Body shops that pull dents with a chain need a strong, slow, controllable push. Our pulling rig has a hinged post standing over a floor beam. Something must push that post up, tighten the chain and hold it while the panel is worked. We want a hand-cranked scissor jack for this job, pinned to the beam and taken off without special tools.

The post rests on the jack with a flat steel pad, and leans as it swings. The user has a loose crank with a 130 mm throw and a hook up to 10 mm thick. The workshop is dusty and sometimes damp, and nobody will service the jack. We expect to sell 20,000 a year.

The beam is a 50 mm high, 40 mm wide hollow section. It is cross-drilled on its centre line for a 10 mm pin, 25 mm below its top face. Heights below are measured from that top face.

| Need | Target or limit |
|---|---|
| Height, closed | at most 110 mm |
| Stroke | at least 190 mm |
| Push from 160 mm height upward | 3.9 kN (400 kg), no lasting deformation |
| Push from closed, to take up slack | 1 kN |
| Lean of the push along the beam | up to 5° |
| Hand force on the crank at rated push | at most 150 N |
| Crank released under load | load stays put |
| Crank forced with 150 N at either end of stroke | no damage |
| Tilt of the pushing face | at most 3° |
| Closed length, crank fitting included | at most 460 mm |
| Mass without crank | at most 3.2 kg |
| Works cost | at most 15 euros |

**Design reasoning**

**What the low start costs**

A scissor jack is weakest when nearly flat. The screw pulls the elbows together with the load divided by the tangent of the arm angle, so the lowest height with full load sizes almost everything.

I start with the arms. At 155 mm between pivots, with the pivots 17 mm above and below the screw, they lie at 6.3° when closed and reach 55° when open. That gives 220 mm of stroke. Arms of 180 mm would make the jack 462 mm long, over the limit, and would raise the screw pull at any given height. Arms of 140 mm would need less pull, but at the same 55° they give only 2 x 140 x 0.82 - 34 = 196 mm of stroke, with little in hand over 190, so I stay at 155.

At 160 mm above the beam the arms stand at 17.9°. The screw pull is 3.9 / 0.324 = 12.0 kN. The 1 kN push from closed needs 1 / 0.110 = 9.1 kN, so 12.0 kN governs. Each arm then carries 1.95 / 0.308 = 6.3 kN in compression.

**Screw, nut and hand force**

Tr10x2 is tempting. Its 7.5 mm core would see 272 MPa of tension and 129 MPa of torsion, together about 350 MPa. That is the yield stress of S355, with nothing in hand. Tr12x2 is weakest in its two 9.4 mm grooves, for the stop ring and the collar: 174 MPa of tension and 74 MPa of torsion, together 216 MPa, a factor of 1.6. I take Tr12x2 in bright drawn S355.

With greased threads (friction 0.12) the torque is 12.0 kN x 5.5 mm x tan(3.3° + 7.1°) = 12.1 N m, or 93 N on the crank. A plain thrust face under the screw's head would add about 12 N m and bring the hand force to nearly 190 N. So I buy a thrust ball bearing, good for 16.6 kN static. A 4 mm hardened washer backs it where it overhangs the trunnion. The 3.3° lead is well under the friction angle, so the thread holds the load without a pawl.

The price aim rules out a separate bronze nut. The thread is cut straight into the far trunnion, 18 mm long. Nine turns with about 35 mm² of flank each bear 39 MPa.

Both trunnions are 22 mm bars. Taken as a point load, 12 kN between the ears bends them with about 107 N m. The metal beside the hole then sees some 460 MPa. I use 23MnB4, induction hardened in the middle only, because the ends must stay soft enough to stake.

**Keeping the saddle level**

If both arms of a pair shared one pin, they could swing over together. I give each arm its own pin, 34 mm apart, and let gear sectors on the inner ends mesh. The teeth are spaced eight to the circle, three to a wall. They are staggered by half a pitch between the two walls, so one arm turned end for end meshes with its twin. That saves two sets of arm tooling, which the price aim needs.

The arms are folded channels of 2 mm S355. A 5° lean at full height puts an estimated 3.6 kN on a pair of teeth. A 5 mm wide tooth carries about 2.7 kN and a 2 mm one only 1.1 kN, so bare walls fail. Folding the arms from 5 mm sheet would still fall short. And each arm unfolds to about 14,000 mm², and four of them would gain 1.3 kg and break the mass limit. Instead a 6 mm sector plate is projection welded inside each wall. A 3 mm plate would again make only 5 mm; with 6 mm, 8 mm of tooth carries 4.3 kN, for 0.1 kg more. One plate shape fits all eight places.

The upper arms are 36 mm wide and nest between the walls of the 44 mm lower arms. When closed, the upper and lower teeth lie in each other's gaps, which keeps the jack low. Ribs stiffen the walls, and the lower arms also have inturned lips. At the elbows the trunnion holes have inward collars, leaving 2.5 mm of straight bore behind a rounded mouth. Each ear bears 3.2 kN / (22 x 2.5) = 58 MPa.

**Ends of the stroke**

Closed, the saddle's cheeks come down on the lower arms' teeth. Open, the nut meets a ring swaged into the screw's run-out groove, with the whole nut still on the thread. A 150 N push on the crank is 20 N m. The thread takes 1.0 N m per kN and friction at the stop face another 0.9, so it makes 20 / 1.9 = 10.5 kN; I reckon with 11 kN. The ring passes this to a 43.7 mm² shoulder at 250 MPa, under yield.

On closing, something must push the near elbow outward. A short S355 tube crimped into a round groove of the screw, 9.4 mm across at its bottom, does it.

**Sitting on the beam**

The base is a pressed 3 mm floor with flared cheeks, 139 mm long and 79 mm wide. Under it goes a 3 mm plate with a channel spot welded to it. The channel is 41 mm wide inside and straddles the 40 mm beam. Its back takes the thrust directly, so the cross pin only locates. Two M6 countersunk screws join base and bracket, their heads flush where the beam seats. The pin lies 44 mm from the middle, under the crank end, and is held by an E-clip, which a plain screwdriver takes off.

**Making it at 20,000 a year**

Arms, sector plates and channel come from progressive dies, so each keeps one thickness; the arms have reliefs at the ends of their bends. Base and saddle are blanked, formed, trimmed and pierced. The saddle is 3.5 mm thick and has a cross-shaped recess 3 mm deep. Pins are cold headed. The eye is drop forged and welded to the screw's upset head; its 12 x 11 mm hole takes the 10 mm hook. Collar and stop ring are sawn from tube. Rolling would suit the thread, but our shop has no trapezoidal rolls, so it is cut on a lathe, which works against the price.

Bearing, screws, lock nuts and clip are bought.

**Putting it together**

The bracket is welded, coated and screwed to the base. The sector plates are welded into the arms before coating. The lower arms are meshed, set in the base and riveted on their pins; the upper arms and saddle follow the same way. The upper half drops into the lower, and the trunnions go through the ears and are staked. Teeth and pivots get grease for life. The greased screw, with eye, bearing and washer on it, is fed through the near trunnion, the collar and the stop ring into the nut. Then the collar is crimped, the jack opened halfway, and only now the ring slid to its groove and swaged: in the closed jack its 20 mm tube would jam between the upper arms' 6 mm sector plates, which stand 20 mm apart. Last come the cross pin with its clip, and the label.

**Check against the brief**

- Closed height: met, 98.5 mm above the beam.
- Stroke: met, 220 mm.
- 3.9 kN from 160 mm, and 1 kN from closed: screw, bearing and ears hold by calculation. The trunnions hold only if their hardened middle yields well above 460 MPa, so its hardness has to be laid down. The whole jack is to be tested under proof load.
- 5° lean: holds by estimate, 4.3 kN against 3.6 on a pair of teeth; to be tested, as the tooth loads are estimates.
- Hand force: met, 93 N when greased.
- Load stays put: met, by the 3.3° lead.
- Crank forced at the ends: met when open; closed, it isn't shown yet. There the same 11 kN runs through the collar onto a groove step of 43.7 mm², 250 MPa as at the ring. A 10 mm groove would leave 35 mm² and over 300 MPa, and a tube of S235 yields at 235 MPa. The collar never carries the load. But if it gives, cranking down can leave a gap under the screw's head, and the post drops when it next bears down. The round groove also spreads the thin tube, which that sum leaves out. This stress has to be worked out before release, and the crimp is to be tested with the crank forced.
- Tilt: to be tested, estimated at 1.5°.
- Closed length: met, 412 mm.
- Mass: met, 2.9 kg.
- Dust, damp and no service: open. The bearing has a dust shell and the thread is greased, but the thread lies uncovered and the eye is bare steel. The eye needs a coat, and wear and rust of the thread are to be tested in damp dust.
- Cost: not costed, which must be done against the 15 euros before release. The threaded trunnion, twin arms, common sector plate and tube rings serve it.

Three weak spots remain. The stroke takes 65 turns, which is slow. The screw's tip runs out to 253 mm from the middle when open. And nothing limits the load: 150 N on the crank against a post that will not move makes about 20 kN, which overloads the bearing and brings the screw to yield. A slipping clutch at the eye would not cure it: at friction 0.16 the rated pull takes 14.9 N m, which at 0.10 already puts 16.7 kN on the bearing, and at 55° a pull of 12 kN pushes with 17 kN. So the post needs a load gauge, marked at 1 kN for heights below 160 mm and at 3.9 kN from there up. That need is missed so far. A gauge between saddle and post has only 110 - 98.5 = 11.5 mm of height, and one in the chain reads the push only through the post's leverage. Its place and scale have to be worked out with the rig's designers.

Not yet in the model that follows:
- Load gauge: it holds up release, as the post could fall.
- Trunnions: the hardness of their middle.
- Eye: its coat against rust.

design.py (build123d, millimetres) builds the pieces and their assembly, and ends with product, the parts list, where each made piece names the folder of its shop programs. Its other words: bodies: what moves as one, the first standing still; joins: how the copies of a body hold; joints: a tree, each at 0 in the pose drawn; stops: copies that meet at the end of a range; loops: pins that close a linkage; couples: gears, screws, belts and cables; order: each copy with the way it comes from, and how far; show: about six seconds of the product at work; stands: false if it is held, hung or bolted down; mounted: what a wall, door or bench holds; set: formed after fitting; part_of: the larger machine; carries: the load of its use; yearly: how many are made in a year; spec: the ratings, loads, sizes and flows of such a product; lead: screwed in along its way.

FILE: design.py
"""Scissor jack with a clevis bracket: the drive of a dent pulling rig, drawn closed."""
from math import acos, asin, cos, degrees, pi, radians, sqrt, tan

from build123d import *



# Linkage
ARM_L = 155
PIN_X = 17  # pins from the middle: the pitch radius of the gear sectors
RISE = 17  # pins above and below the screw when closed: the upper and lower teeth then lie in each other's gaps
SIDE_PLAY = 0.5
HOLE_PLAY = 0.4  # leaves 0.2 when both pieces are coated
ARM_ANGLE = degrees(asin(RISE / ARM_L))
ELBOW_X = PIN_X + ARM_L * cos(radians(ARM_ANGLE))

# Arms: x from the pin to the elbow, the web below the line between them
ARM_T, ARM_BEND_R = 2, 3  # 1.5 thicknesses for the die
UPPER_W, UPPER_DEPTH, UPPER_EDGE, UPPER_EAR_R = 36, 15.5, 9.5, 17.5
LOWER_W, LOWER_DEPTH, LOWER_EAR_R = 44, 16.5, 18
WEB_START, WEB_END = 4, ARM_L - 18
RELIEF, CORNER_R = 1.2, 1  # reliefs at the ends of the bends
NOTCH_R, NOTCH_DEPTH = 14, 8
WEB_HOLE_D, WEB_HOLES_X = 9, (22, 113.5)  # the die's pilots
RIB_H, RIB_R = 1.2, 1.2
UPPER_RIB = (16, 133, -2, 2.5)  # from, to, height above the arm's line, width of its crest
LOWER_RIB = (26, 135, -2.5, 3.5)
COLLAR_H = (LOWER_W - UPPER_W) / 2 - ARM_T - SIDE_PLAY
LIP_ANGLE, LIP_FLAT, LIP_SLOPE = 30, 2.1, 3  # the lower arm's free edges are turned inward
LIP_Z, LIP_START, EDGE_R = 6.5, 13, 4  # its bend line over the pin; it runs in behind the teeth
LIP_END, LIP_ROUND_Z = ARM_L + 9.5, 13.5  # the lip is straight and runs out on top of the ear

# Gear sectors: three teeth of a wheel of 8, half a pitch apart on the two walls
TEETH, SECTOR_TEETH, PRESSURE_ANGLE, BACKLASH = 8, 3, 30, 0.5  # each tooth is thinned to run free when the load takes up the pins' play
TOOTH_STEP, TIP_R, FLANK_R, ROOT_R, ROOT_FILLET = 360 / TEETH, 20, 14.8, 12.8, 1.5
SECTOR_T, SECTOR_HUB_R = 6, 10  # with the arm's wall it makes 8 mm of tooth
PROJECTION_D, PROJECTION_H = 4, 0.8  # weld projections: a round button behind each tooth of the plate
PROJECTIONS = ((9.5, -50), (10.7, 0), (9.5, 50))  # radius, and angle from the middle tooth

# Saddle and base
SADDLE_T, BASE_T = 3.5, 3
SADDLE_L, SADDLE_TOP, SADDLE_BEND_R, SADDLE_CORNER_R = 54, 31, SADDLE_T, 5  # a bend radius of one thickness
SADDLE_W = UPPER_W + 2 * (SIDE_PLAY + SADDLE_T)
SADDLE_DROP = 2 * RISE - TIP_R - 0.1  # closed, its cheeks rest on the lower arms' teeth
RECESS_DEPTH, RECESS_SLOPE, GROOVE_W, DIAMOND, DIAMOND_R = 3, 45, 8, 16.5, 7
BASE_L, BASE_END_W, BASE_WAIST_L, BASE_BEND_R, FLARE_R = 139, 79, 58, 4.5, 20
BASE_W = LOWER_W + 2 * (SIDE_PLAY + BASE_T)
BASE_PIN_H, BASE_H, BASE_END_H, CHEEK_TOP_L, CHEEK_R = 27.5, 37, 10, 65, 40

# Pivot pins and trunnions
PIN_D, TENON_D, SHOULDER_R, CHEEK_PLAY = 10, 7.5, 0.3, 0.3
PIN_HEAD_D, PIN_HEAD_H = 14, 3
RIVET_D, RIVET_H, RIVET_TIP_H = 10.5, 2, 1.5
TRUNNION_D, TRUNNION_L, TRUNNION_FLAT, TRUNNION_EDGE = 22, 51, 9, 0.6
LUG_W, LUG_H, LUG_T = 5, 2, 1.5
SEAT_W = 20

# Screw: ISO 2904 Tr12x2, right hand; x from the face under its head
SCREW_D, PITCH, FLANK, THREAD_DEPTH = 12, 2, 15, 1.25
SCREW_GROOVE_W, NUT_GROOVE_W, NUT_BORE = 0.6, 0.75, SCREW_D - PITCH
SCREW_HEAD_D, SCREW_HEAD_H, SCREW_HEAD_R = 22, 5, 1.5
SCREW_L, TIP_CHAMFER = 381, 1.5
SHANK_L, RUNOUT_D, RUNOUT_W, SCREW_HOLE_D = 217, 9.4, 8, 12.5  # the thread's run-out groove takes the stop ring
BEARING_D, BEARING_BORE, BEARING_L, SHELL_T, SHELL_R = 27, 12.2, 9.5, 0.5, 1.5  # its bore slips over the thread
RACE_D, RACE_L = 25.8, 3
WASHER_D, WASHER_BORE, WASHER_T = 26, 12.3, 4  # carries the whole race where it overhangs the trunnion's flat
SCREW_X = -ELBOW_X - TRUNNION_FLAT - WASHER_T - BEARING_L
NUT_X = ELBOW_X - SCREW_X
THREAD_X = SHANK_L + RUNOUT_W / 2
TURNS = (NUT_X - TRUNNION_FLAT - SHANK_L - RUNOUT_W) / PITCH

# Collar: pushes the elbows apart on closing; two half dies reach it through the webs' notches and crimp it into a round groove
SLEEVE_D, SLEEVE_T, SLEEVE_L, SLEEVE_CUT_L = 16, 1.5, 10, 10.5
CRIMP_D, CRIMP_R = 9.4, 3.3  # as deep as the run-out groove
RETURN_X = BEARING_L + WASHER_T + 2 * TRUNNION_FLAT + SIDE_PLAY + SLEEVE_L / 2

# Stop ring: swaged into the run-out groove, against the shank's shoulder; at full height it meets the nut's seat outside the thread
STOP_D, STOP_TUBE_D, STOP_TUBE_T, STOP_CUT_L = 17.5, 20, 3.5, 7.5  # its tube slips over the thread

# Eye
EYE_L, EYE_W, EYE_R, EYE_T, EYE_X = 23, 23, 10, 7, 13
EYE_HOLE_L, EYE_HOLE_W, EYE_STEM_W, EYE_STEM_R = 12, 11, 15, 3
NECK_D, NECK_L, DRAFT, EYE_EDGE_R, EYE_TURN = 17, 7, 7, 1.5, 12
NECK_END_D, BEVEL_L = 12, 3  # the groove for the weld; the eye is forged apart from the screw
SOCKET_D, SOCKET_L, PILOT_D, PILOT_L = 8, 2.5, 7.9, 2  # a pilot on the screw's head centres the eye

# Bracket
BRACKET_T, BRACKET_BEND_R = 3, 3
PLATE_L, PLATE_W, PLATE_R = 133, 75, 2
CHANNEL_L, CHANNEL_H, CHANNEL_LOW_H, TAPER_X, CHANNEL_R, NOSE_R = 110, 39, 26, 5, 10, 4
CHANNEL_W, BEAM_H = 47, 50  # its back seats on a GB/T 6728 hollow section of 50 x 40, drilled on its centre line
BOLT_X, BOLT_HOLE_D, SINK_D, SINK_HOLE_D = 35, 6.6, 13.5, 9.5  # the heads lie flush in the channel's back
BOLT_D, BOLT_L, BOLT_HEAD_D, KEY_AF, KEY_DEPTH = 6, 16, 13.44, 4, 2.5  # ISO 10642 M6
HEX_AF, NUT_H, NYLON_D, NYLON_H = 10, 5.2, 9.4, 1.8  # ISO 7040 M6 lock nut
CROSS_PIN_X, CROSS_PIN_Z, CROSS_HEAD_D, CROSS_HEAD_H = -44, CHANNEL_H - BRACKET_T - BEAM_H / 2, 13.5, 3
CROSS_PIN_D, CROSS_HOLE_D, CROSS_PIN_L = 10, 10.5, 52
CLIP_D, CLIP_T, CLIP_GROOVE_W = 8, 1, 1.05  # groove for a DIN 6799 clip
CLIP_AT = CHANNEL_W + 0.7  # room for the coat and the two bends

# Label: only as wide as the flat of the web
LABEL_L, LABEL_W, LABEL_T, LABEL_X = 92, 26, 0.2, 72.5

# Heights
BASE_Z = CHANNEL_H + BRACKET_T
LOW_Z = BASE_Z + BASE_PIN_H
SCREW_Z = LOW_Z + RISE
HIGH_Z = SCREW_Z + RISE


def across(y):
    """The upright plane at y, facing -y."""
    return Plane.XZ.offset(-y)


def bend_start(depth):
    """Where an arm's flat wall ends above its web."""
    return ARM_T + ARM_BEND_R - depth


def channel_section(width, height, t, r):
    """A U of sheet that stands on the origin."""
    with BuildSketch() as section:
        RectangleRounded(width, 4 * height, r + t, align=(Align.CENTER, Align.MIN))
        with Locations((0, t)):
            RectangleRounded(width - 2 * t, 4 * height, r, align=(Align.CENTER, Align.MIN), mode=Mode.SUBTRACT)
        Rectangle(width, height, align=(Align.CENTER, Align.MIN), mode=Mode.INTERSECT)
    return section.sketch


def tooth():
    """One tooth along +x; each flank is the arc through three points of the involute, on a straight foot that clears the mate's tip."""
    base_r = PIN_X * cos(radians(PRESSURE_ANGLE))
    involute = lambda r: tan(acos(base_r / r)) - acos(base_r / r)
    half = lambda r: pi / 2 / TEETH - BACKLASH / 2 / PIN_X + involute(PIN_X) - involute(r)
    flank = [Vector(r, 0).rotate(Axis.Z, degrees(half(r))) for r in (FLANK_R, PIN_X, TIP_R)]
    with BuildSketch() as shape:
        with BuildLine():
            arc = ThreePointArc(*flank)
            foot = Line(arc @ 0, arc @ 0 - (arc % 0) * 5)
            mirror(about=Plane.XZ)
            for end in (foot @ 1, arc @ 1):
                Line(end, (end.X, -end.Y))
        make_face()
        fillet(shape.vertices().group_by(Axis.X)[-1], CORNER_R)
    return Pos(TIP_R - flank[-1].X, 0) * shape.sketch


def sector():
    """The root circle with its teeth, the first along +x."""
    with BuildSketch() as shape:
        Circle(ROOT_R)
        with PolarLocations(0, SECTOR_TEETH, 0, SECTOR_TEETH * TOOTH_STEP):
            add(tooth())
        fillet(inside_corners(shape.sketch_local), ROOT_FILLET)
    return shape.sketch


def first_tooth(side):
    """The turn of a wall's sector from the arm's line."""
    return Rot(0, 0, 90 - ARM_ANGLE + (TOOTH_STEP / 2 if side < 0 else 0))


def sector_outline():
    """The sector, cut back behind the pin to clear the arm's bend."""
    back_r = ROOT_R + 1
    with BuildSketch() as crescent:
        Circle(ROOT_R)
        with PolarLocations(back_r - SECTOR_HUB_R, 1, TOOTH_STEP):
            Circle(back_r, mode=Mode.SUBTRACT)
    return sector() - crescent.sketch


def projection_places():
    return [Vector(r, 0).rotate(Axis.Z, TOOTH_STEP + angle) for r, angle in PROJECTIONS]


def make_sector_plate(welded=True):
    """Its +z face lies on the arm's wall. Three projections are pressed out toward it; they melt down in the weld, and their dimples stay."""
    up = (Align.CENTER, Align.CENTER, Align.MIN)
    with BuildPart() as plate:
        extrude(sector_outline(), SECTOR_T / 2, both=True)
        Hole((PIN_D + HOLE_PLAY) / 2)
        with Locations(Plane.XY.offset(-SECTOR_T / 2)), Locations(projection_places()):
            Cylinder(PROJECTION_D / 2, PROJECTION_H, align=up, mode=Mode.SUBTRACT)
        if not welded:
            with Locations(Plane.XY.offset(SECTOR_T / 2)), Locations(projection_places()):
                Cylinder(PROJECTION_D / 2, PROJECTION_H, align=up)
    return plate.part


def arm_wall(side, depth, ear_r, edge):
    """Flat outline of the wall on that side; edge lists its free edge from the elbow back to the pin."""
    low = bend_start(depth)
    with BuildSketch() as wall:
        add(first_tooth(side) * sector())
        with Locations((0, low + RELIEF)):
            Rectangle(2 * ROOT_R, ROOT_R, align=(Align.CENTER, Align.MAX), mode=Mode.SUBTRACT)
        web_land = [(WEB_START, low + RELIEF), (WEB_START, low), (WEB_END, low), (WEB_END, low + RELIEF)]
        Polygon((0, low + RELIEF), *web_land, (ARM_L, low + RELIEF), *edge, align=None)
        with Locations((ARM_L, 0)):
            Circle(ear_r)
        fillet(wall.vertices().sort_by_distance((ROOT_R - 3, edge[-1][1]))[0], EDGE_R)
        fillet(inside_corners(wall.sketch_local), CORNER_R)
    return wall.sketch


def inside_corners(sketch):
    """The sharp inside corners of an outline."""
    face = sketch.face()
    edges = face.outer_wire().order_edges()
    hollow = [b @ 0 for a, b in zip(edges, edges[1:] + edges[:1]) if (a % 1).cross(b % 0).dot(face.normal_at()) < -0.2]
    return [face.vertices().sort_by_distance(point)[0] for point in hollow]


def upper_wall(side):
    return arm_wall(side, UPPER_DEPTH, UPPER_EAR_R, [(ARM_L, UPPER_EDGE), (0, UPPER_EDGE)])


def on_lip(along, above=0):
    """A point of the lower arm's wall, measured along the lip's bend line."""
    return tuple(Vector(0, LIP_Z) + Vector(along, above).rotate(Axis.Z, LIP_SLOPE))[:2]


def lower_wall(side):
    with BuildSketch() as wall:
        add(arm_wall(side, LOWER_DEPTH, LOWER_EAR_R, [on_lip(ARM_L), on_lip(0)]))
        Polygon(on_lip(LIP_START), on_lip(2 * ARM_L), on_lip(LIP_START, ARM_L), align=None, mode=Mode.SUBTRACT)
    return wall.sketch


def web_notch():
    """The round cut in the web's end that clears the screw."""
    with BuildSketch() as notch:
        with Locations((WEB_END - NOTCH_DEPTH + NOTCH_R, 0)):
            Circle(NOTCH_R)
    return notch.sketch


def rib(plane, size):
    """A rib's bulge on a thin foot; it rises from that plane with walls at 45 degrees."""
    start, end, _, flat = size
    with BuildPart() as bulge:
        with BuildSketch():
            SlotOverall(end - start + 4 * RIB_H, flat + 4 * RIB_H)
        extrude(amount=-ARM_T / 4)
        with BuildSketch():
            SlotOverall(end - start + 2 * RIB_H, flat + 2 * RIB_H)
        extrude(amount=RIB_H, taper=45)
        fillet(bulge.faces().filter_by(GeomType.CONE).edges().filter_by(Plane.XY).filter_by(GeomType.CIRCLE), RIB_R)
    return plane * bulge.part


def arm(width, depth, wall, rib_size, rib_way):
    """A channel with toothed walls, ribs (1 raised, -1 sunk) and collars for the trunnion."""
    hole_d = TRUNNION_D + HOLE_PLAY
    with BuildPart() as part:
        with BuildSketch(Plane.YZ.offset(WEB_START)), Locations((0, -depth)):
            add(channel_section(width, ARM_T + ARM_BEND_R, ARM_T, ARM_BEND_R))
        extrude(amount=WEB_END - WEB_START)
        with BuildSketch(Plane.XY.offset(-depth)):
            add(web_notch())
            with Locations([(x, 0) for x in WEB_HOLES_X]):
                Circle(WEB_HOLE_D / 2)
        extrude(amount=ARM_T, mode=Mode.SUBTRACT)
        for side in (-1, 1):
            with BuildSketch(across(side * width / 2)):
                add(wall(side))
            extrude(amount=side * ARM_T)
            with BuildSketch(across(side * width / 2)), Locations((ARM_L, 0)):
                Circle((hole_d + ARM_T) / 2)
            extrude(amount=side * (ARM_T + COLLAR_H))
            middle = ((rib_size[0] + rib_size[1]) / 2, side * (width - ARM_T + rib_way * ARM_T) / 2, rib_size[2])
            face = Plane(middle, (1, 0, 0), (0, side * rib_way, 0))
            add(rib(face, rib_size))
            add(rib(face.offset(-ARM_T), rib_size), mode=Mode.SUBTRACT)
        with BuildSketch(Plane.XZ):
            Circle((PIN_D + HOLE_PLAY) / 2)
            with Locations((ARM_L, 0)):
                Circle(hole_d / 2)
        extrude(amount=width, both=True, mode=Mode.SUBTRACT)
        mouths = part.edges().filter_by(GeomType.CIRCLE).filter_by(lambda e: abs(e.radius - hole_d / 2) < 0.01)
        fillet(mouths.filter_by(lambda e: abs(e.arc_center.Y) > width / 2 - 0.01), ARM_T / 2)
    return part.part


def make_upper_arm():
    return arm(UPPER_W, UPPER_DEPTH, upper_wall, UPPER_RIB, -1)


def lip_trim():
    """What is cut off the lip to round it into the wall at both ends, along its bend line."""
    run = sqrt(LOWER_EAR_R**2 - LIP_ROUND_Z**2)
    with BuildSketch() as trim:
        for x, side in ((LIP_START + run, Align.MAX), (LIP_END - run, Align.MIN)):
            with Locations((x, -LIP_ROUND_Z)):
                Rectangle(2 * LOWER_EAR_R, 2 * LOWER_EAR_R, align=(side, Align.MIN))
                Circle(LOWER_EAR_R, mode=Mode.SUBTRACT)
    return trim.sketch


def make_lower_arm():
    x, z = on_lip(LIP_START)
    bend = Plane((x, LOWER_W / 2 - ARM_T - ARM_BEND_R, z), (0, 1, 0), Vector(1, 0, 0).rotate(Axis.Y, -LIP_SLOPE))
    with BuildPart() as lip:
        with BuildSketch(bend):
            Circle(ARM_BEND_R + ARM_T)
            Circle(ARM_BEND_R, mode=Mode.SUBTRACT)
            Polygon((0, 0), (10, 0), Vector(10, 0).rotate(Axis.Z, LIP_ANGLE), align=None, mode=Mode.INTERSECT)
            with Locations(Rot(0, 0, LIP_ANGLE) * Pos(ARM_BEND_R, 0)):
                Rectangle(ARM_T, LIP_FLAT, align=Align.MIN)
        extrude(amount=LIP_END - LIP_START)
        with BuildSketch(Plane(bend.location * Pos(ARM_BEND_R + ARM_T / 2, 0, -LIP_START) * Rot(0, 0, 2 / 3 * LIP_ANGLE) * Rot(0, -90, 0))):
            add(lip_trim())
        extrude(amount=2 * ARM_T, both=True, mode=Mode.SUBTRACT)
        mirror(about=Plane.XZ)
    with BuildPart() as part:
        add(arm(LOWER_W, LOWER_DEPTH, lower_wall, LOWER_RIB, 1))
        add(lip.part)
    return part.part


def saddle_form(inset, length=SADDLE_L):
    """The solid within the saddle's outer face (inset 0) or its inner face (inset one thickness)."""
    floor, bend_r = SADDLE_TOP - RECESS_DEPTH - inset, SADDLE_BEND_R + SADDLE_T - inset
    near, corner = GROOVE_W / 2, DIAMOND - GROOVE_W / 2
    with BuildPart() as form:
        with BuildSketch(Plane.XY.offset(floor)) as pad:
            Polygon((near, corner), (corner, near), (2 * SADDLE_L, near), (near, 2 * SADDLE_L), align=None)
            fillet(pad.vertices().sort_by_distance((0, 0))[:2], DIAMOND_R)
            if inset:
                offset(amount=-inset * tan(radians(RECESS_SLOPE / 2)))
        extrude(amount=RECESS_DEPTH, taper=90 - RECESS_SLOPE)
        with Locations((0, 0, floor)):
            Box(SADDLE_L, SADDLE_L, 2 * SADDLE_TOP, align=(Align.MIN, Align.MIN, Align.MAX))
        Box(length, SADDLE_W - 2 * inset, 3 * SADDLE_TOP, mode=Mode.INTERSECT)
        on_top = lambda e: 1 < e.center().X < length / 2 - 0.01 and 1 < e.center().Y < SADDLE_W / 2 - inset - 0.01
        fillet(form.edges().filter_by(on_top).group_by(Axis.Z)[-1], bend_r + 0.5)
        fillet(form.edges().filter_by(on_top).group_by(Axis.Z)[0], SADDLE_BEND_R + inset)
        fillet(form.faces().sort_by(Axis.Y)[-1].edges().filter_by(lambda e: e.center().Z > floor - 0.01), bend_r)
        mirror(about=Plane.YZ)
        mirror(about=Plane.XZ)
    return form.part


def pin_holes(width):
    """Holes for two pins: for the tenon in the near cheek, for the body in the far one."""
    with BuildPart() as holes:
        for d, way in ((TENON_D, 1), (PIN_D, -1)):
            with BuildSketch(Plane.XZ), GridLocations(2 * PIN_X, 0, 2, 1):
                Circle((d + CHEEK_PLAY) / 2)
            extrude(amount=way * width)
    return holes.part


def make_saddle():
    with BuildPart() as part:
        add(saddle_form(0))
        add(saddle_form(SADDLE_T), mode=Mode.SUBTRACT)
        with BuildSketch(Plane.XZ), Locations((0, -SADDLE_DROP)):
            RectangleRounded(SADDLE_L, 2 * SADDLE_TOP, SADDLE_CORNER_R, align=(Align.CENTER, Align.MIN))
        extrude(amount=SADDLE_W, both=True, mode=Mode.INTERSECT)
        add(pin_holes(SADDLE_W), mode=Mode.SUBTRACT)
    return part.part


def base_form(inset):
    """The solid within the base's outer or inner face, longer and higher than the base."""
    flare = (BASE_END_W - BASE_W) / (BASE_L - BASE_WAIST_L)
    end = BASE_L / 2 + 20
    quarter = [(BASE_WAIST_L / 2, BASE_W / 2), (end, BASE_W / 2 + flare * (end - BASE_WAIST_L / 2))]
    half = quarter + [(x, -y) for x, y in quarter[::-1]]
    with BuildPart() as form:
        with BuildSketch(Plane.XY.offset(inset)) as plan:
            Polygon(*[(x, -y) for x, y in half], *[(-x, y) for x, y in half], align=None)
            fillet(plan.vertices().filter_by(lambda v: abs(v.X) < BASE_L / 2), FLARE_R)
            if inset:
                offset(amount=-inset)
        extrude(amount=2 * BASE_H)
        fillet(form.edges().group_by(Axis.Z)[0].filter_by(lambda e: abs(e.center().Y) > 1), BASE_BEND_R + BASE_T - inset)
    return form.part


def make_base():
    with BuildPart() as part:
        add(base_form(0))
        add(base_form(BASE_T), mode=Mode.SUBTRACT)
        with BuildSketch(Plane.XZ) as cheek:
            half = [(BASE_L / 2, 0), (BASE_L / 2, BASE_END_H), (CHEEK_TOP_L / 2, BASE_H)]
            Polygon(*half, *[(-x, z) for x, z in half[::-1]], align=None)
            fillet(cheek.vertices().group_by(Axis.Y)[-1], CHEEK_R)
        extrude(amount=BASE_END_W, both=True, mode=Mode.INTERSECT)
        with Locations((0, 0, BASE_PIN_H)):
            add(pin_holes(BASE_W), mode=Mode.SUBTRACT)
        with GridLocations(2 * BOLT_X, 0, 2, 1):
            Hole(BOLT_HOLE_D / 2)
    return part.part


def pivot_pin(grip, cheek_t, tail=None):
    """A shoulder rivet along z, its head below the origin; with a tail, as it is before riveting."""
    up = (Align.CENTER, Align.CENTER, Align.MIN)
    with BuildPart() as pin:
        with Locations((0, 0, -PIN_HEAD_H)):
            Cylinder(PIN_HEAD_D / 2, PIN_HEAD_H, align=up)
        fillet(pin.edges().sort_by(Axis.Z)[0], 1)
        Cylinder(PIN_D / 2, grip - cheek_t, align=up)
        fillet(pin.edges().sort_by(Axis.Z)[-1], SHOULDER_R)
        Cylinder(TENON_D / 2, grip + (tail or RIVET_H + RIVET_TIP_H), align=up)
        fillet(pin.edges().sort_by(Axis.Z)[-1], 0.5)
        if not tail:
            with Locations((0, 0, grip)):
                Cylinder(RIVET_D / 2, RIVET_H, align=up)
            fillet(pin.faces().filter_by(Plane.XY).sort_by(Axis.Z)[-2].outer_wire().edges(), 1)
    return pin.part


def make_base_pin():
    return pivot_pin(BASE_W, BASE_T)


def make_saddle_pin():
    return pivot_pin(SADDLE_W, SADDLE_T)

def thread_groove(root_d, width, outward, start, turns):
    """The turns of a trapezoidal groove about x, which opens outward (1) or inward (-1) from its root."""
    depth = THREAD_DEPTH + 0.2
    root, mouth, flare = root_d / 2, root_d / 2 + outward * depth, depth * tan(radians(FLANK))
    with BuildPart() as turn:
        with BuildSketch(Plane.XZ):
            corners = [(root, width / 2), (root, -width / 2), (mouth, -width / 2 - flare), (mouth, width / 2 + flare)]
            Polygon(*corners[::outward], align=None)
        with BuildLine():
            Helix(PITCH, PITCH, root)
        sweep(is_frenet=True)
    return [Plane.YZ.offset(start + k * PITCH) * turn.part for k in range(turns)]

def trunnion(hole_d, staked):
    """A bar along y with a flat toward +x, a seat toward -x and a cross hole; each end is dented to raise a lug."""
    with BuildPart() as bar:
        Cylinder(TRUNNION_D / 2, TRUNNION_L, rotation=(90, 0, 0))
        fillet(bar.edges().filter_by(GeomType.CIRCLE), TRUNNION_EDGE)
        split(bisect_by=Plane.YZ.offset(TRUNNION_FLAT), keep=Keep.BOTTOM)
        with Locations((-TRUNNION_FLAT, 0, 0)):
            Box(TRUNNION_D, SEAT_W, TRUNNION_D, align=(Align.MAX, Align.CENTER, Align.CENTER), mode=Mode.SUBTRACT)
        Cylinder(hole_d / 2, TRUNNION_D, rotation=(0, 90, 0), mode=Mode.SUBTRACT)
        for side in (-1, 1) if staked else ():
            with BuildSketch(across(side * (LOWER_W / 2 + SIDE_PLAY))), Locations((0, TRUNNION_D / 2)):
                Ellipse(LUG_W / 2, LUG_H)
            extrude(amount=-side * LUG_T)
            with BuildSketch(across(side * TRUNNION_L / 2)), Locations((0, TRUNNION_D / 2)):
                Ellipse(LUG_W / 2, LUG_H)
            extrude(amount=side * LUG_T, mode=Mode.SUBTRACT)
    return bar.part


def make_plain_trunnion(staked=True):
    return trunnion(SCREW_HOLE_D, staked)


def make_nut_trunnion(staked=True):
    start = -TRUNNION_FLAT - (NUT_X - TRUNNION_FLAT - THREAD_X + PITCH / 2) % PITCH - PITCH  # in step with the screw's thread
    with BuildPart() as nut:
        add(trunnion(NUT_BORE, staked))
        add(thread_groove(NUT_BORE + 2 * THREAD_DEPTH, NUT_GROOVE_W, -1, start, 2 * TRUNNION_FLAT // PITCH + 3), mode=Mode.SUBTRACT)
    return nut.part


def make_screw():
    turns = int((SCREW_L - SHANK_L) / PITCH) + 1
    with BuildPart() as screw:
        with BuildSketch() as half:
            Rectangle(SCREW_HEAD_H, SCREW_HEAD_D / 2, align=(Align.MAX, Align.MIN))
            fillet(half.vertices().group_by(Axis.Y)[-1].sort_by(Axis.X)[0], SCREW_HEAD_R)
            Rectangle(SCREW_L, SCREW_D / 2, align=Align.MIN)
            chamfer(half.vertices().group_by(Axis.X)[-1].sort_by(Axis.Y)[-1], TIP_CHAMFER)
            Rectangle(SCREW_HEAD_H + PILOT_L, PILOT_D / 2, align=(Align.MAX, Align.MIN))
            with Locations((RETURN_X, CRIMP_D / 2 + CRIMP_R)):
                Circle(CRIMP_R, mode=Mode.SUBTRACT)
            with Locations((SHANK_L, RUNOUT_D / 2)):
                Rectangle(RUNOUT_W, SCREW_D, align=Align.MIN, mode=Mode.SUBTRACT)
        revolve(axis=Axis.X)
        add(thread_groove(SCREW_D - 2 * THREAD_DEPTH, SCREW_GROOVE_W, 1, THREAD_X, turns), mode=Mode.SUBTRACT)
    return screw.part


def make_eye(drilled=True):
    """The loop lies toward -x of its neck's end face; the hole takes a crank hook of up to 10 mm."""
    with BuildPart() as eye:
        with BuildSketch() as plan:
            Rectangle(EYE_X, EYE_STEM_W)
            with Locations((-EYE_X, 0)):
                RectangleRounded(EYE_L, EYE_W, EYE_R)
            fillet(inside_corners(plan.sketch_local), EYE_STEM_R)
            with Locations((-EYE_X, 0)):
                SlotOverall(EYE_HOLE_L, EYE_HOLE_W, mode=Mode.SUBTRACT)
        extrude(amount=EYE_T / 2, taper=DRAFT)
        fillet(eye.edges().group_by(Axis.Z)[-1], EYE_EDGE_R)
        mirror(about=Plane.XY)
        split(bisect_by=Plane.YZ.offset(-BEVEL_L), keep=Keep.BOTTOM)
        with BuildSketch():
            with BuildLine():
                flare = RadiusArc((-NECK_L, EYE_T / 2 - 0.5), (-BEVEL_L - 1, NECK_D / 2), -2 * NECK_L)
                Polyline(flare @ 1, (-BEVEL_L, NECK_D / 2), (0, NECK_END_D / 2), (0, 0), (-NECK_L, 0), flare @ 0)
            make_face()
        revolve(axis=Axis.X)
        if drilled:
            Cylinder(SOCKET_D / 2, 2 * SOCKET_L, rotation=(0, 90, 0), mode=Mode.SUBTRACT)
    return eye.part


def ring(outer_d, inner_d, length):
    with BuildPart() as part:
        with BuildSketch(Plane.YZ):
            Circle(outer_d / 2)
            Circle(inner_d / 2, mode=Mode.SUBTRACT)
        extrude(amount=length)
    return part.part


def make_bearing_cage():
    """The thrust bearing's shaft race with its balls and cage, in the shell that also centres the other race."""
    with BuildPart() as cage:
        add(ring(BEARING_D, BEARING_BORE, BEARING_L - RACE_L))
        add(ring(BEARING_D, BEARING_D - 2 * SHELL_T, BEARING_L - SHELL_T))
        fillet(cage.faces().sort_by(Axis.X)[0].outer_wire().edges(), SHELL_R)
    return cage.part


def make_bearing_race():
    return ring(RACE_D, SCREW_HOLE_D, RACE_L)


def make_washer():
    with BuildPart() as washer:
        with BuildSketch():
            Circle(WASHER_D / 2)
            Circle(WASHER_BORE / 2, mode=Mode.SUBTRACT)
        extrude(amount=WASHER_T)
    return washer.part


def make_collar(crimped=True):
    """A thin tube that slides over the screw; its waist is then pressed into the groove."""
    with BuildPart() as collar:
        with BuildSketch():
            with Locations((0, SLEEVE_D / 2)):
                Rectangle(SLEEVE_L if crimped else SLEEVE_CUT_L, SLEEVE_T, align=(Align.CENTER, Align.MAX))
            if crimped:
                with Locations((0, CRIMP_D / 2 + CRIMP_R)):
                    Circle(CRIMP_R)
                    Circle(CRIMP_R - SLEEVE_T, mode=Mode.SUBTRACT)
                Rectangle(SLEEVE_L, SLEEVE_D, mode=Mode.INTERSECT)
        revolve(axis=Axis.X)
    return collar.part


def make_stop_ring(swaged=True):
    """A thick ring of tube; swaged down, it fills the run-out groove."""
    if swaged:
        return ring(STOP_D, RUNOUT_D, RUNOUT_W)
    return ring(STOP_TUBE_D, STOP_TUBE_D - 2 * STOP_TUBE_T, STOP_CUT_L)


def plate_outline():
    with BuildSketch() as outline:
        RectangleRounded(PLATE_L, PLATE_W, PLATE_R)
    return outline.sketch


def make_plate():
    with BuildPart() as plate:
        extrude(plate_outline(), BRACKET_T)
        with GridLocations(2 * BOLT_X, 0, 2, 1):
            Hole(SINK_HOLE_D / 2)
    return plate.part


def channel_cheek():
    """The channel from the side, its back at the top."""
    end = CHANNEL_L / 2
    with BuildSketch() as cheek:
        Polygon((-end, 0), (TAPER_X, 0), (end, CHANNEL_H - CHANNEL_LOW_H), (end, CHANNEL_H), (-end, CHANNEL_H), align=None)
        fillet(cheek.vertices().group_by(Axis.Y)[1], NOSE_R)
        fillet(cheek.vertices().group_by(Axis.Y)[0], CHANNEL_R)
    return cheek.sketch


def make_channel():
    with BuildPart() as channel:
        with BuildSketch(Plane.YZ), Locations(Pos(0, CHANNEL_H) * Rot(0, 0, 180)):
            add(channel_section(CHANNEL_W, CHANNEL_H, BRACKET_T, BRACKET_BEND_R))
        extrude(amount=CHANNEL_L / 2, both=True)
        with BuildSketch(Plane.XZ):
            add(channel_cheek())
            with Locations((CROSS_PIN_X, CROSS_PIN_Z)):
                Circle(CROSS_HOLE_D / 2, mode=Mode.SUBTRACT)
        extrude(amount=CHANNEL_W, both=True, mode=Mode.INTERSECT)
        with Locations(Pos(0, 0, CHANNEL_H - BRACKET_T) * Rot(180, 0, 0)), GridLocations(2 * BOLT_X, 0, 2, 1):
            CounterSinkHole(SINK_HOLE_D / 2, SINK_D / 2, counter_sink_angle=90)
    return channel.part


def make_cross_pin():
    with BuildPart() as pin:
        with BuildSketch(Plane.XZ) as half:
            Rectangle(CROSS_HEAD_D / 2, CROSS_HEAD_H, align=(Align.MIN, Align.MAX))
            fillet(half.vertices().group_by(Axis.X)[-1].sort_by(Axis.Y)[0], 0.6)
            Rectangle(CROSS_PIN_D / 2, CROSS_PIN_L, align=Align.MIN)
            chamfer(half.vertices().group_by(Axis.Y)[-1].sort_by(Axis.X)[-1], 1)
            with Locations((CLIP_D / 2, CLIP_AT)):
                Rectangle(CROSS_PIN_D, CLIP_GROOVE_W, align=Align.MIN, mode=Mode.SUBTRACT)
        revolve(axis=Axis.Z)
    return pin.part


def make_clip():
    with BuildPart() as clip:
        with BuildSketch():
            Circle(CLIP_D)
            Circle(CLIP_D / 2, mode=Mode.SUBTRACT)
            Polygon((0, -2.6), (CLIP_D, -4.6), (CLIP_D, 4.6), (0, 2.6), align=None, mode=Mode.SUBTRACT)
        extrude(amount=CLIP_T)
    return clip.part


def make_bolt():
    down = (Align.CENTER, Align.CENTER, Align.MAX)
    with BuildPart() as bolt:
        Cone(BOLT_D / 2, BOLT_HEAD_D / 2, (BOLT_HEAD_D - BOLT_D) / 2, align=down)
        Cylinder(BOLT_D / 2, BOLT_L, align=down)
        with BuildSketch():
            RegularPolygon(KEY_AF / 2, 6, major_radius=False)
        extrude(amount=-KEY_DEPTH, mode=Mode.SUBTRACT)
    return bolt.part


def make_nut():
    with BuildPart() as nut:
        with BuildSketch():
            RegularPolygon(HEX_AF / 2, 6, major_radius=False)
            Circle(BOLT_D / 2, mode=Mode.SUBTRACT)
        extrude(amount=NUT_H)
        with BuildSketch(Plane.XY.offset(NUT_H)):
            Circle(NYLON_D / 2)
            Circle(BOLT_D / 2, mode=Mode.SUBTRACT)
        extrude(amount=NYLON_H)
    return nut.part


def label_outline():
    with BuildSketch() as outline:
        RectangleRounded(LABEL_L, LABEL_W, CORNER_R)
    return outline.sketch


def make_label():
    with BuildPart() as label:
        extrude(label_outline(), LABEL_T)
    return label.part


if __name__ == "__main__":
    half_turn = Rot(0, 0, 180)
    lower = Pos(PIN_X, 0, LOW_Z) * Rot(0, -ARM_ANGLE, 0)
    upper = Pos(PIN_X, 0, HIGH_Z) * Rot(0, ARM_ANGLE, 0) * Rot(180, 0, 0)
    on_screw = Pos(SCREW_X, 0, SCREW_Z)
    lower_arm, upper_arm, base_pin, saddle_pin = make_lower_arm(), make_upper_arm(), make_base_pin(), make_saddle_pin()
    bolt, nut, sector_plate = make_bolt(), make_nut(), make_sector_plate()
    arms = [(half_turn * lower, LOWER_W), (lower, LOWER_W), (half_turn * upper, UPPER_W), (upper, UPPER_W)]
    facing = {-1: Rot(0, 0, 0), 1: Rot(0, 0, 2 * TOOTH_STEP) * Rot(180, 0, 0)}  # turned over about its middle tooth for the other wall
    in_walls = [place * Pos(0, side * (width / 2 - ARM_T - SECTOR_T / 2), 0) * Rot(90, 0, 0) * first_tooth(side) * facing[side]
                for place, width in arms for side in (-1, 1)]
    assembly = Compound(children=[
        Pos(0, 0, BASE_Z) * make_base(),  # Base-1
        Pos(0, 0, CHANNEL_H) * make_plate(),  # Bracket plate-1
        make_channel(),  # Bracket channel-1
        *[Pos(x, 0, CHANNEL_H - BRACKET_T) * Rot(180, 0, 0) * bolt for x in (-BOLT_X, BOLT_X)],  # Bolt
        *[Pos(x, 0, BASE_Z + BASE_T) * nut for x in (-BOLT_X, BOLT_X)],  # Nut
        Pos(CROSS_PIN_X, -CHANNEL_W / 2, CROSS_PIN_Z) * Rot(-90, 0, 0) * make_cross_pin(),  # Cross pin-1
        Pos(CROSS_PIN_X, CLIP_AT - CHANNEL_W / 2, CROSS_PIN_Z) * Rot(-90, 0, 0) * make_clip(),  # Clip-1
        *[place * lower_arm for place in (half_turn * lower, lower)],  # Lower arm
        *[place * upper_arm for place in (half_turn * upper, upper)],  # Upper arm
        *[place * sector_plate for place in in_walls],  # Sector plate
        Pos(0, 0, HIGH_Z) * make_saddle(),  # Saddle-1
        *[Pos(x, BASE_W / 2, LOW_Z) * Rot(90, 0, 0) * base_pin for x in (-PIN_X, PIN_X)],  # Base pin
        *[Pos(x, SADDLE_W / 2, HIGH_Z) * Rot(90, 0, 0) * saddle_pin for x in (-PIN_X, PIN_X)],  # Saddle pin
        Pos(-ELBOW_X, 0, SCREW_Z) * half_turn * make_plain_trunnion(),  # Plain trunnion-1
        Pos(ELBOW_X, 0, SCREW_Z) * make_nut_trunnion(),  # Nut trunnion-1
        on_screw * make_screw(),  # Screw-1
        on_screw * Pos(-SCREW_HEAD_H, 0, 0) * Rot(EYE_TURN, 0, 0) * make_eye(),  # Eye-1
        on_screw * make_bearing_cage(),  # Bearing cage-1
        on_screw * Pos(BEARING_L - RACE_L, 0, 0) * make_bearing_race(),  # Bearing race-1
        on_screw * Pos(BEARING_L, 0, 0) * Rot(0, 90, 0) * make_washer(),  # Washer-1
        on_screw * Pos(RETURN_X, 0, 0) * make_collar(),  # Collar-1
        on_screw * Pos(SHANK_L, 0, 0) * make_stop_ring(),  # Stop ring-1
        half_turn * upper * Pos(LABEL_X, 0, -UPPER_DEPTH - LABEL_T) * make_label(),  # Label-1
    ])

S355, BLACK, RED = "structural steel S355", "black paint", "#d81e1e paint"  # its sheet is the pressing grade S355MC
BOLT_STEEL = "bolt steel 23MnB4"  # headed and cut soft; then the middle is hardened, and the ends stay soft for staking
BEARING = "jack thrust ball bearing in a dust shell, greased, 12.2 x 27 x 9.5"  # balls and tracks of a 51101: 16.6 kN static
left_elbow, right_elbow, Y = [-ELBOW_X, 0, SCREW_Z], [ELBOW_X, 0, SCREW_Z], [0, 1, 0]
arm_names = ["Lower arm-1", "Lower arm-2", "Upper arm-1", "Upper arm-2"]
plates = [[f"Sector plate-{n}", f"Sector plate-{n + 1}"] for n in (1, 3, 5, 7)]
product = {
    "name": "Scissor jack for a dent pulling rig",
    "yearly": 20000,
    "pieces": {
        "Base": {"folder": "base", "material": S355, "finish": BLACK},
        "Saddle": {"folder": "saddle", "material": S355, "finish": BLACK},
        "Lower arm": {"folder": "lower_arm", "material": S355, "finish": BLACK},
        "Upper arm": {"folder": "upper_arm", "material": S355, "finish": BLACK},
        "Sector plate": {"folder": "sector_plate", "material": S355, "finish": BLACK, "set": True},
        # pins and trunnions are painted before they are set; the set ends are touched up
        "Base pin": {"folder": "base_pin", "material": "cold-heading steel C10C", "finish": BLACK, "set": True},
        "Saddle pin": {"folder": "saddle_pin", "material": "cold-heading steel C10C", "finish": BLACK, "set": True},
        "Plain trunnion": {"folder": "plain_trunnion", "material": BOLT_STEEL, "finish": BLACK, "set": True},
        "Nut trunnion": {"folder": "nut_trunnion", "material": BOLT_STEEL, "finish": BLACK, "set": True},
        "Screw": {"folder": "screw", "material": S355, "finish": "#55565a steel"},  # bright drawn bar, S355J2+C: it heads and welds cold, and is softer than its nut
        "Eye": {"folder": "eye", "material": S355, "finish": "#55565a steel"},
        "Washer": {"folder": "washer", "material": "steel C45", "finish": "blackened steel"},
        "Collar": {"folder": "collar", "material": S355, "finish": "zinc steel", "set": True},
        "Stop ring": {"folder": "stop_ring", "material": S355, "finish": "blackened steel", "set": True},
        "Bracket plate": {"folder": "bracket_plate", "material": "mild steel S235", "finish": RED},
        "Bracket channel": {"folder": "bracket_channel", "material": "mild steel S235", "finish": RED},
        "Cross pin": {"folder": "cross_pin", "material": "cold-heading steel C10C", "finish": "zinc steel"},
        "Label": {"folder": "label", "material": "PVC", "finish": "#f5b800 plastic"},
        "Bearing cage": {"bought": BEARING, "material": "steel", "finish": "#55565a steel", "grams": 18},
        "Bearing race": {"bought": BEARING, "material": "steel", "finish": "#55565a steel", "grams": 8},
        "Bolt": {"bought": "ISO10642 M6x16"},
        "Nut": {"bought": "ISO7040 M6"},
        "Clip": {"bought": "DIN6799 8"},
    },
    "bodies": {
        "frame": ["Base-1"],
        "left lower": ["Lower arm-1", *plates[0]],
        "right lower": ["Lower arm-2", *plates[1]],
        "left upper": ["Upper arm-1", *plates[2], "Label-1"],
        "right upper": ["Upper arm-2", *plates[3]],
        "saddle": ["Saddle-1", "Saddle pin-1", "Saddle pin-2"],
        "thrust": ["Plain trunnion-1", "Washer-1", "Bearing race-1"],
        "nut": ["Nut trunnion-1"],
        "screw": ["Screw-1", "Eye-1", "Bearing cage-1", "Collar-1", "Stop ring-1"],
    },
    "joins": [
        ["Bracket channel-1", "Bracket plate-1", "weld"],  # spot welds
        *[[plate, arm_name, "weld"] for arm_name, pair in zip(arm_names, plates) for plate in pair],  # three projection welds in one stroke, in a jig that holds hole and teeth in line
        ["Eye-1", "Screw-1", "weld"],  # MIG all round in the neck's bevel, its bead left off
        ["Collar-1", "Screw-1", "crimp"],
        ["Stop ring-1", "Screw-1", "crimp"],  # swaged from both sides, with the jack half open
        ["Label-1", "Upper arm-1", "glue"],
        *[[f"{piece} pin-{n}", f"{piece}-1", "stake"] for piece in ("Base", "Saddle") for n in (1, 2)],
    ],
    "joints": [
        {"name": "left foot", "type": "hinge", "on": "frame", "moves": "left lower", "at": [-PIN_X, 0, LOW_Z], "axis": Y},
        {"name": "right foot", "type": "hinge", "on": "frame", "moves": "right lower", "at": [PIN_X, 0, LOW_Z], "axis": Y},
        {"name": "thrust pivot", "type": "hinge", "on": "left lower", "moves": "thrust", "at": left_elbow, "axis": Y},
        {"name": "nut pivot", "type": "hinge", "on": "right lower", "moves": "nut", "at": right_elbow, "axis": Y},
        {"name": "crank", "type": "screw", "on": "nut", "moves": "screw", "at": right_elbow, "axis": [1, 0, 0], "pitch": PITCH,
         "range": [0, 360 * TURNS]},  # the lead of 3.3 degrees locks itself, so nothing else holds the load
        {"name": "left elbow", "type": "hinge", "on": "thrust", "moves": "left upper", "at": left_elbow, "axis": Y},
        {"name": "left shoulder", "type": "hinge", "on": "left upper", "moves": "saddle", "at": [-PIN_X, 0, HIGH_Z], "axis": Y},
        {"name": "right shoulder", "type": "hinge", "on": "saddle", "moves": "right upper", "at": [PIN_X, 0, HIGH_Z], "axis": Y},
    ],
    "loops": [
        {"between": ["screw", "thrust"], "at": left_elbow, "axis": [1, 0, 0]},
        {"between": ["right upper", "nut"], "at": right_elbow, "axis": Y},
    ],
    "couples": [
        {"follows": "left foot", "drive": "right foot", "ratio": -1, "between": ["Lower arm-1", "Lower arm-2"]},
        {"follows": "right shoulder", "drive": "left shoulder", "ratio": 1, "between": ["Upper arm-2", "Upper arm-1"]},
    ],
    "stops": [
        {"joint": "crank", "at": 0, "between": ["Saddle-1", "Lower arm-1"]},
        {"joint": "crank", "at": 360 * TURNS, "between": ["Stop ring-1", "Nut trunnion-1"]},
    ],
    "order": [
        {"put": ["Bracket plate-1"]},
        {"put": ["Bracket channel-1"], "from": [0, 0, -1], "travel": 20},
        {"put": ["Base-1"], "from": [0, 0, 1], "travel": 20},
        {"put": ["Bolt-1", "Bolt-2"], "from": [0, 0, -1], "travel": 60},
        {"put": ["Nut-1", "Nut-2"], "from": [0, 0, 1], "travel": 40},
        *[{"group": f"welded {arm_name}", "steps": [{"put": [arm_name]}, {"put": pair, "from": [way, 0, 0], "travel": 40}]}
          for arm_name, pair, way in zip(arm_names, plates, (1, -1, 1, -1))],
        {"group": "lower arms", "steps": [{"put": ["@welded Lower arm-1"]}, {"put": ["@welded Lower arm-2"], "from": [1, 0, 0], "travel": 20}]},
        {"put": ["@lower arms"], "from": [0, 0, 1], "travel": 40},
        {"put": ["Base pin-1", "Base pin-2"], "from": Y, "travel": 70},
        {"group": "top", "steps": [
            {"put": ["@welded Upper arm-1"]},
            {"put": ["@welded Upper arm-2"], "from": [1, 0, 0], "travel": 20},
            {"put": ["Saddle-1"], "from": [0, 0, 1], "travel": 40},
            {"put": ["Saddle pin-1", "Saddle pin-2"], "from": Y, "travel": 60},
        ]},
        {"put": ["@top"], "from": [0, 0, 1], "travel": 50},
        {"put": ["Plain trunnion-1", "Nut trunnion-1"], "from": Y, "travel": 60},
        {"put": ["Stop ring-1"], "path": [[RETURN_X - SHANK_L - RUNOUT_W / 2, 0, 0], [0, 0, 40]]},  # held on a fork until the screw is through it
        {"put": ["Collar-1"], "from": [0, 0, 1], "travel": 40},  # it lies in the lower crimping die while the screw is fed through it
        {"group": "drive", "steps": [
            {"put": ["Screw-1"]},
            {"put": ["Eye-1"], "from": [-1, 0, 0], "travel": 20},
            {"put": ["Bearing cage-1", "Bearing race-1"], "from": [1, 0, 0], "travel": SCREW_L + 10},
            {"put": ["Washer-1"], "from": [1, 0, 0], "travel": SCREW_L + 10},
        ]},
        # thread, nut, teeth and pivots get lithium grease with MoS2, NLGI 2, for life
        {"put": ["@drive"], "from": [-1, 0, 0], "travel": SCREW_L + 10, "lead": PITCH, "at": right_elbow},  # it slides, and turns only in the nut
        {"put": ["Cross pin-1"], "from": [0, -1, 0], "travel": 60},
        {"put": ["Clip-1"], "from": [-1, 0, 0], "travel": 20},
        {"put": ["Label-1"], "from": [0, 0, 1], "travel": 20},
    ],
    "show": [{"move": {"crank": 360 * TURNS}, "seconds": 3.5, "steady": True}, {"move": {"crank": 0}, "seconds": 2.5, "steady": True}],
    "carries": [{"on": ["Saddle-1"], "newtons": 3900}],
    "spec": {
        "size": [412, 80, 134.5],
        "grams": 2900,
        "loads": [{"joint": "crank", "newton_metres": 20}],  # 150 N on a crank of 130 mm
        "work": [{"drive": "crank", "by": "arm", "out": "right foot", "travel": 48}],  # a loose crank in the eye lifts the saddle 220 mm
    },
    "stands": False,
    "mounted": ["Bracket channel-1"],  # its back lies on the rig's beam, located by the cross pin
    "part_of": "dent pulling rig",
}
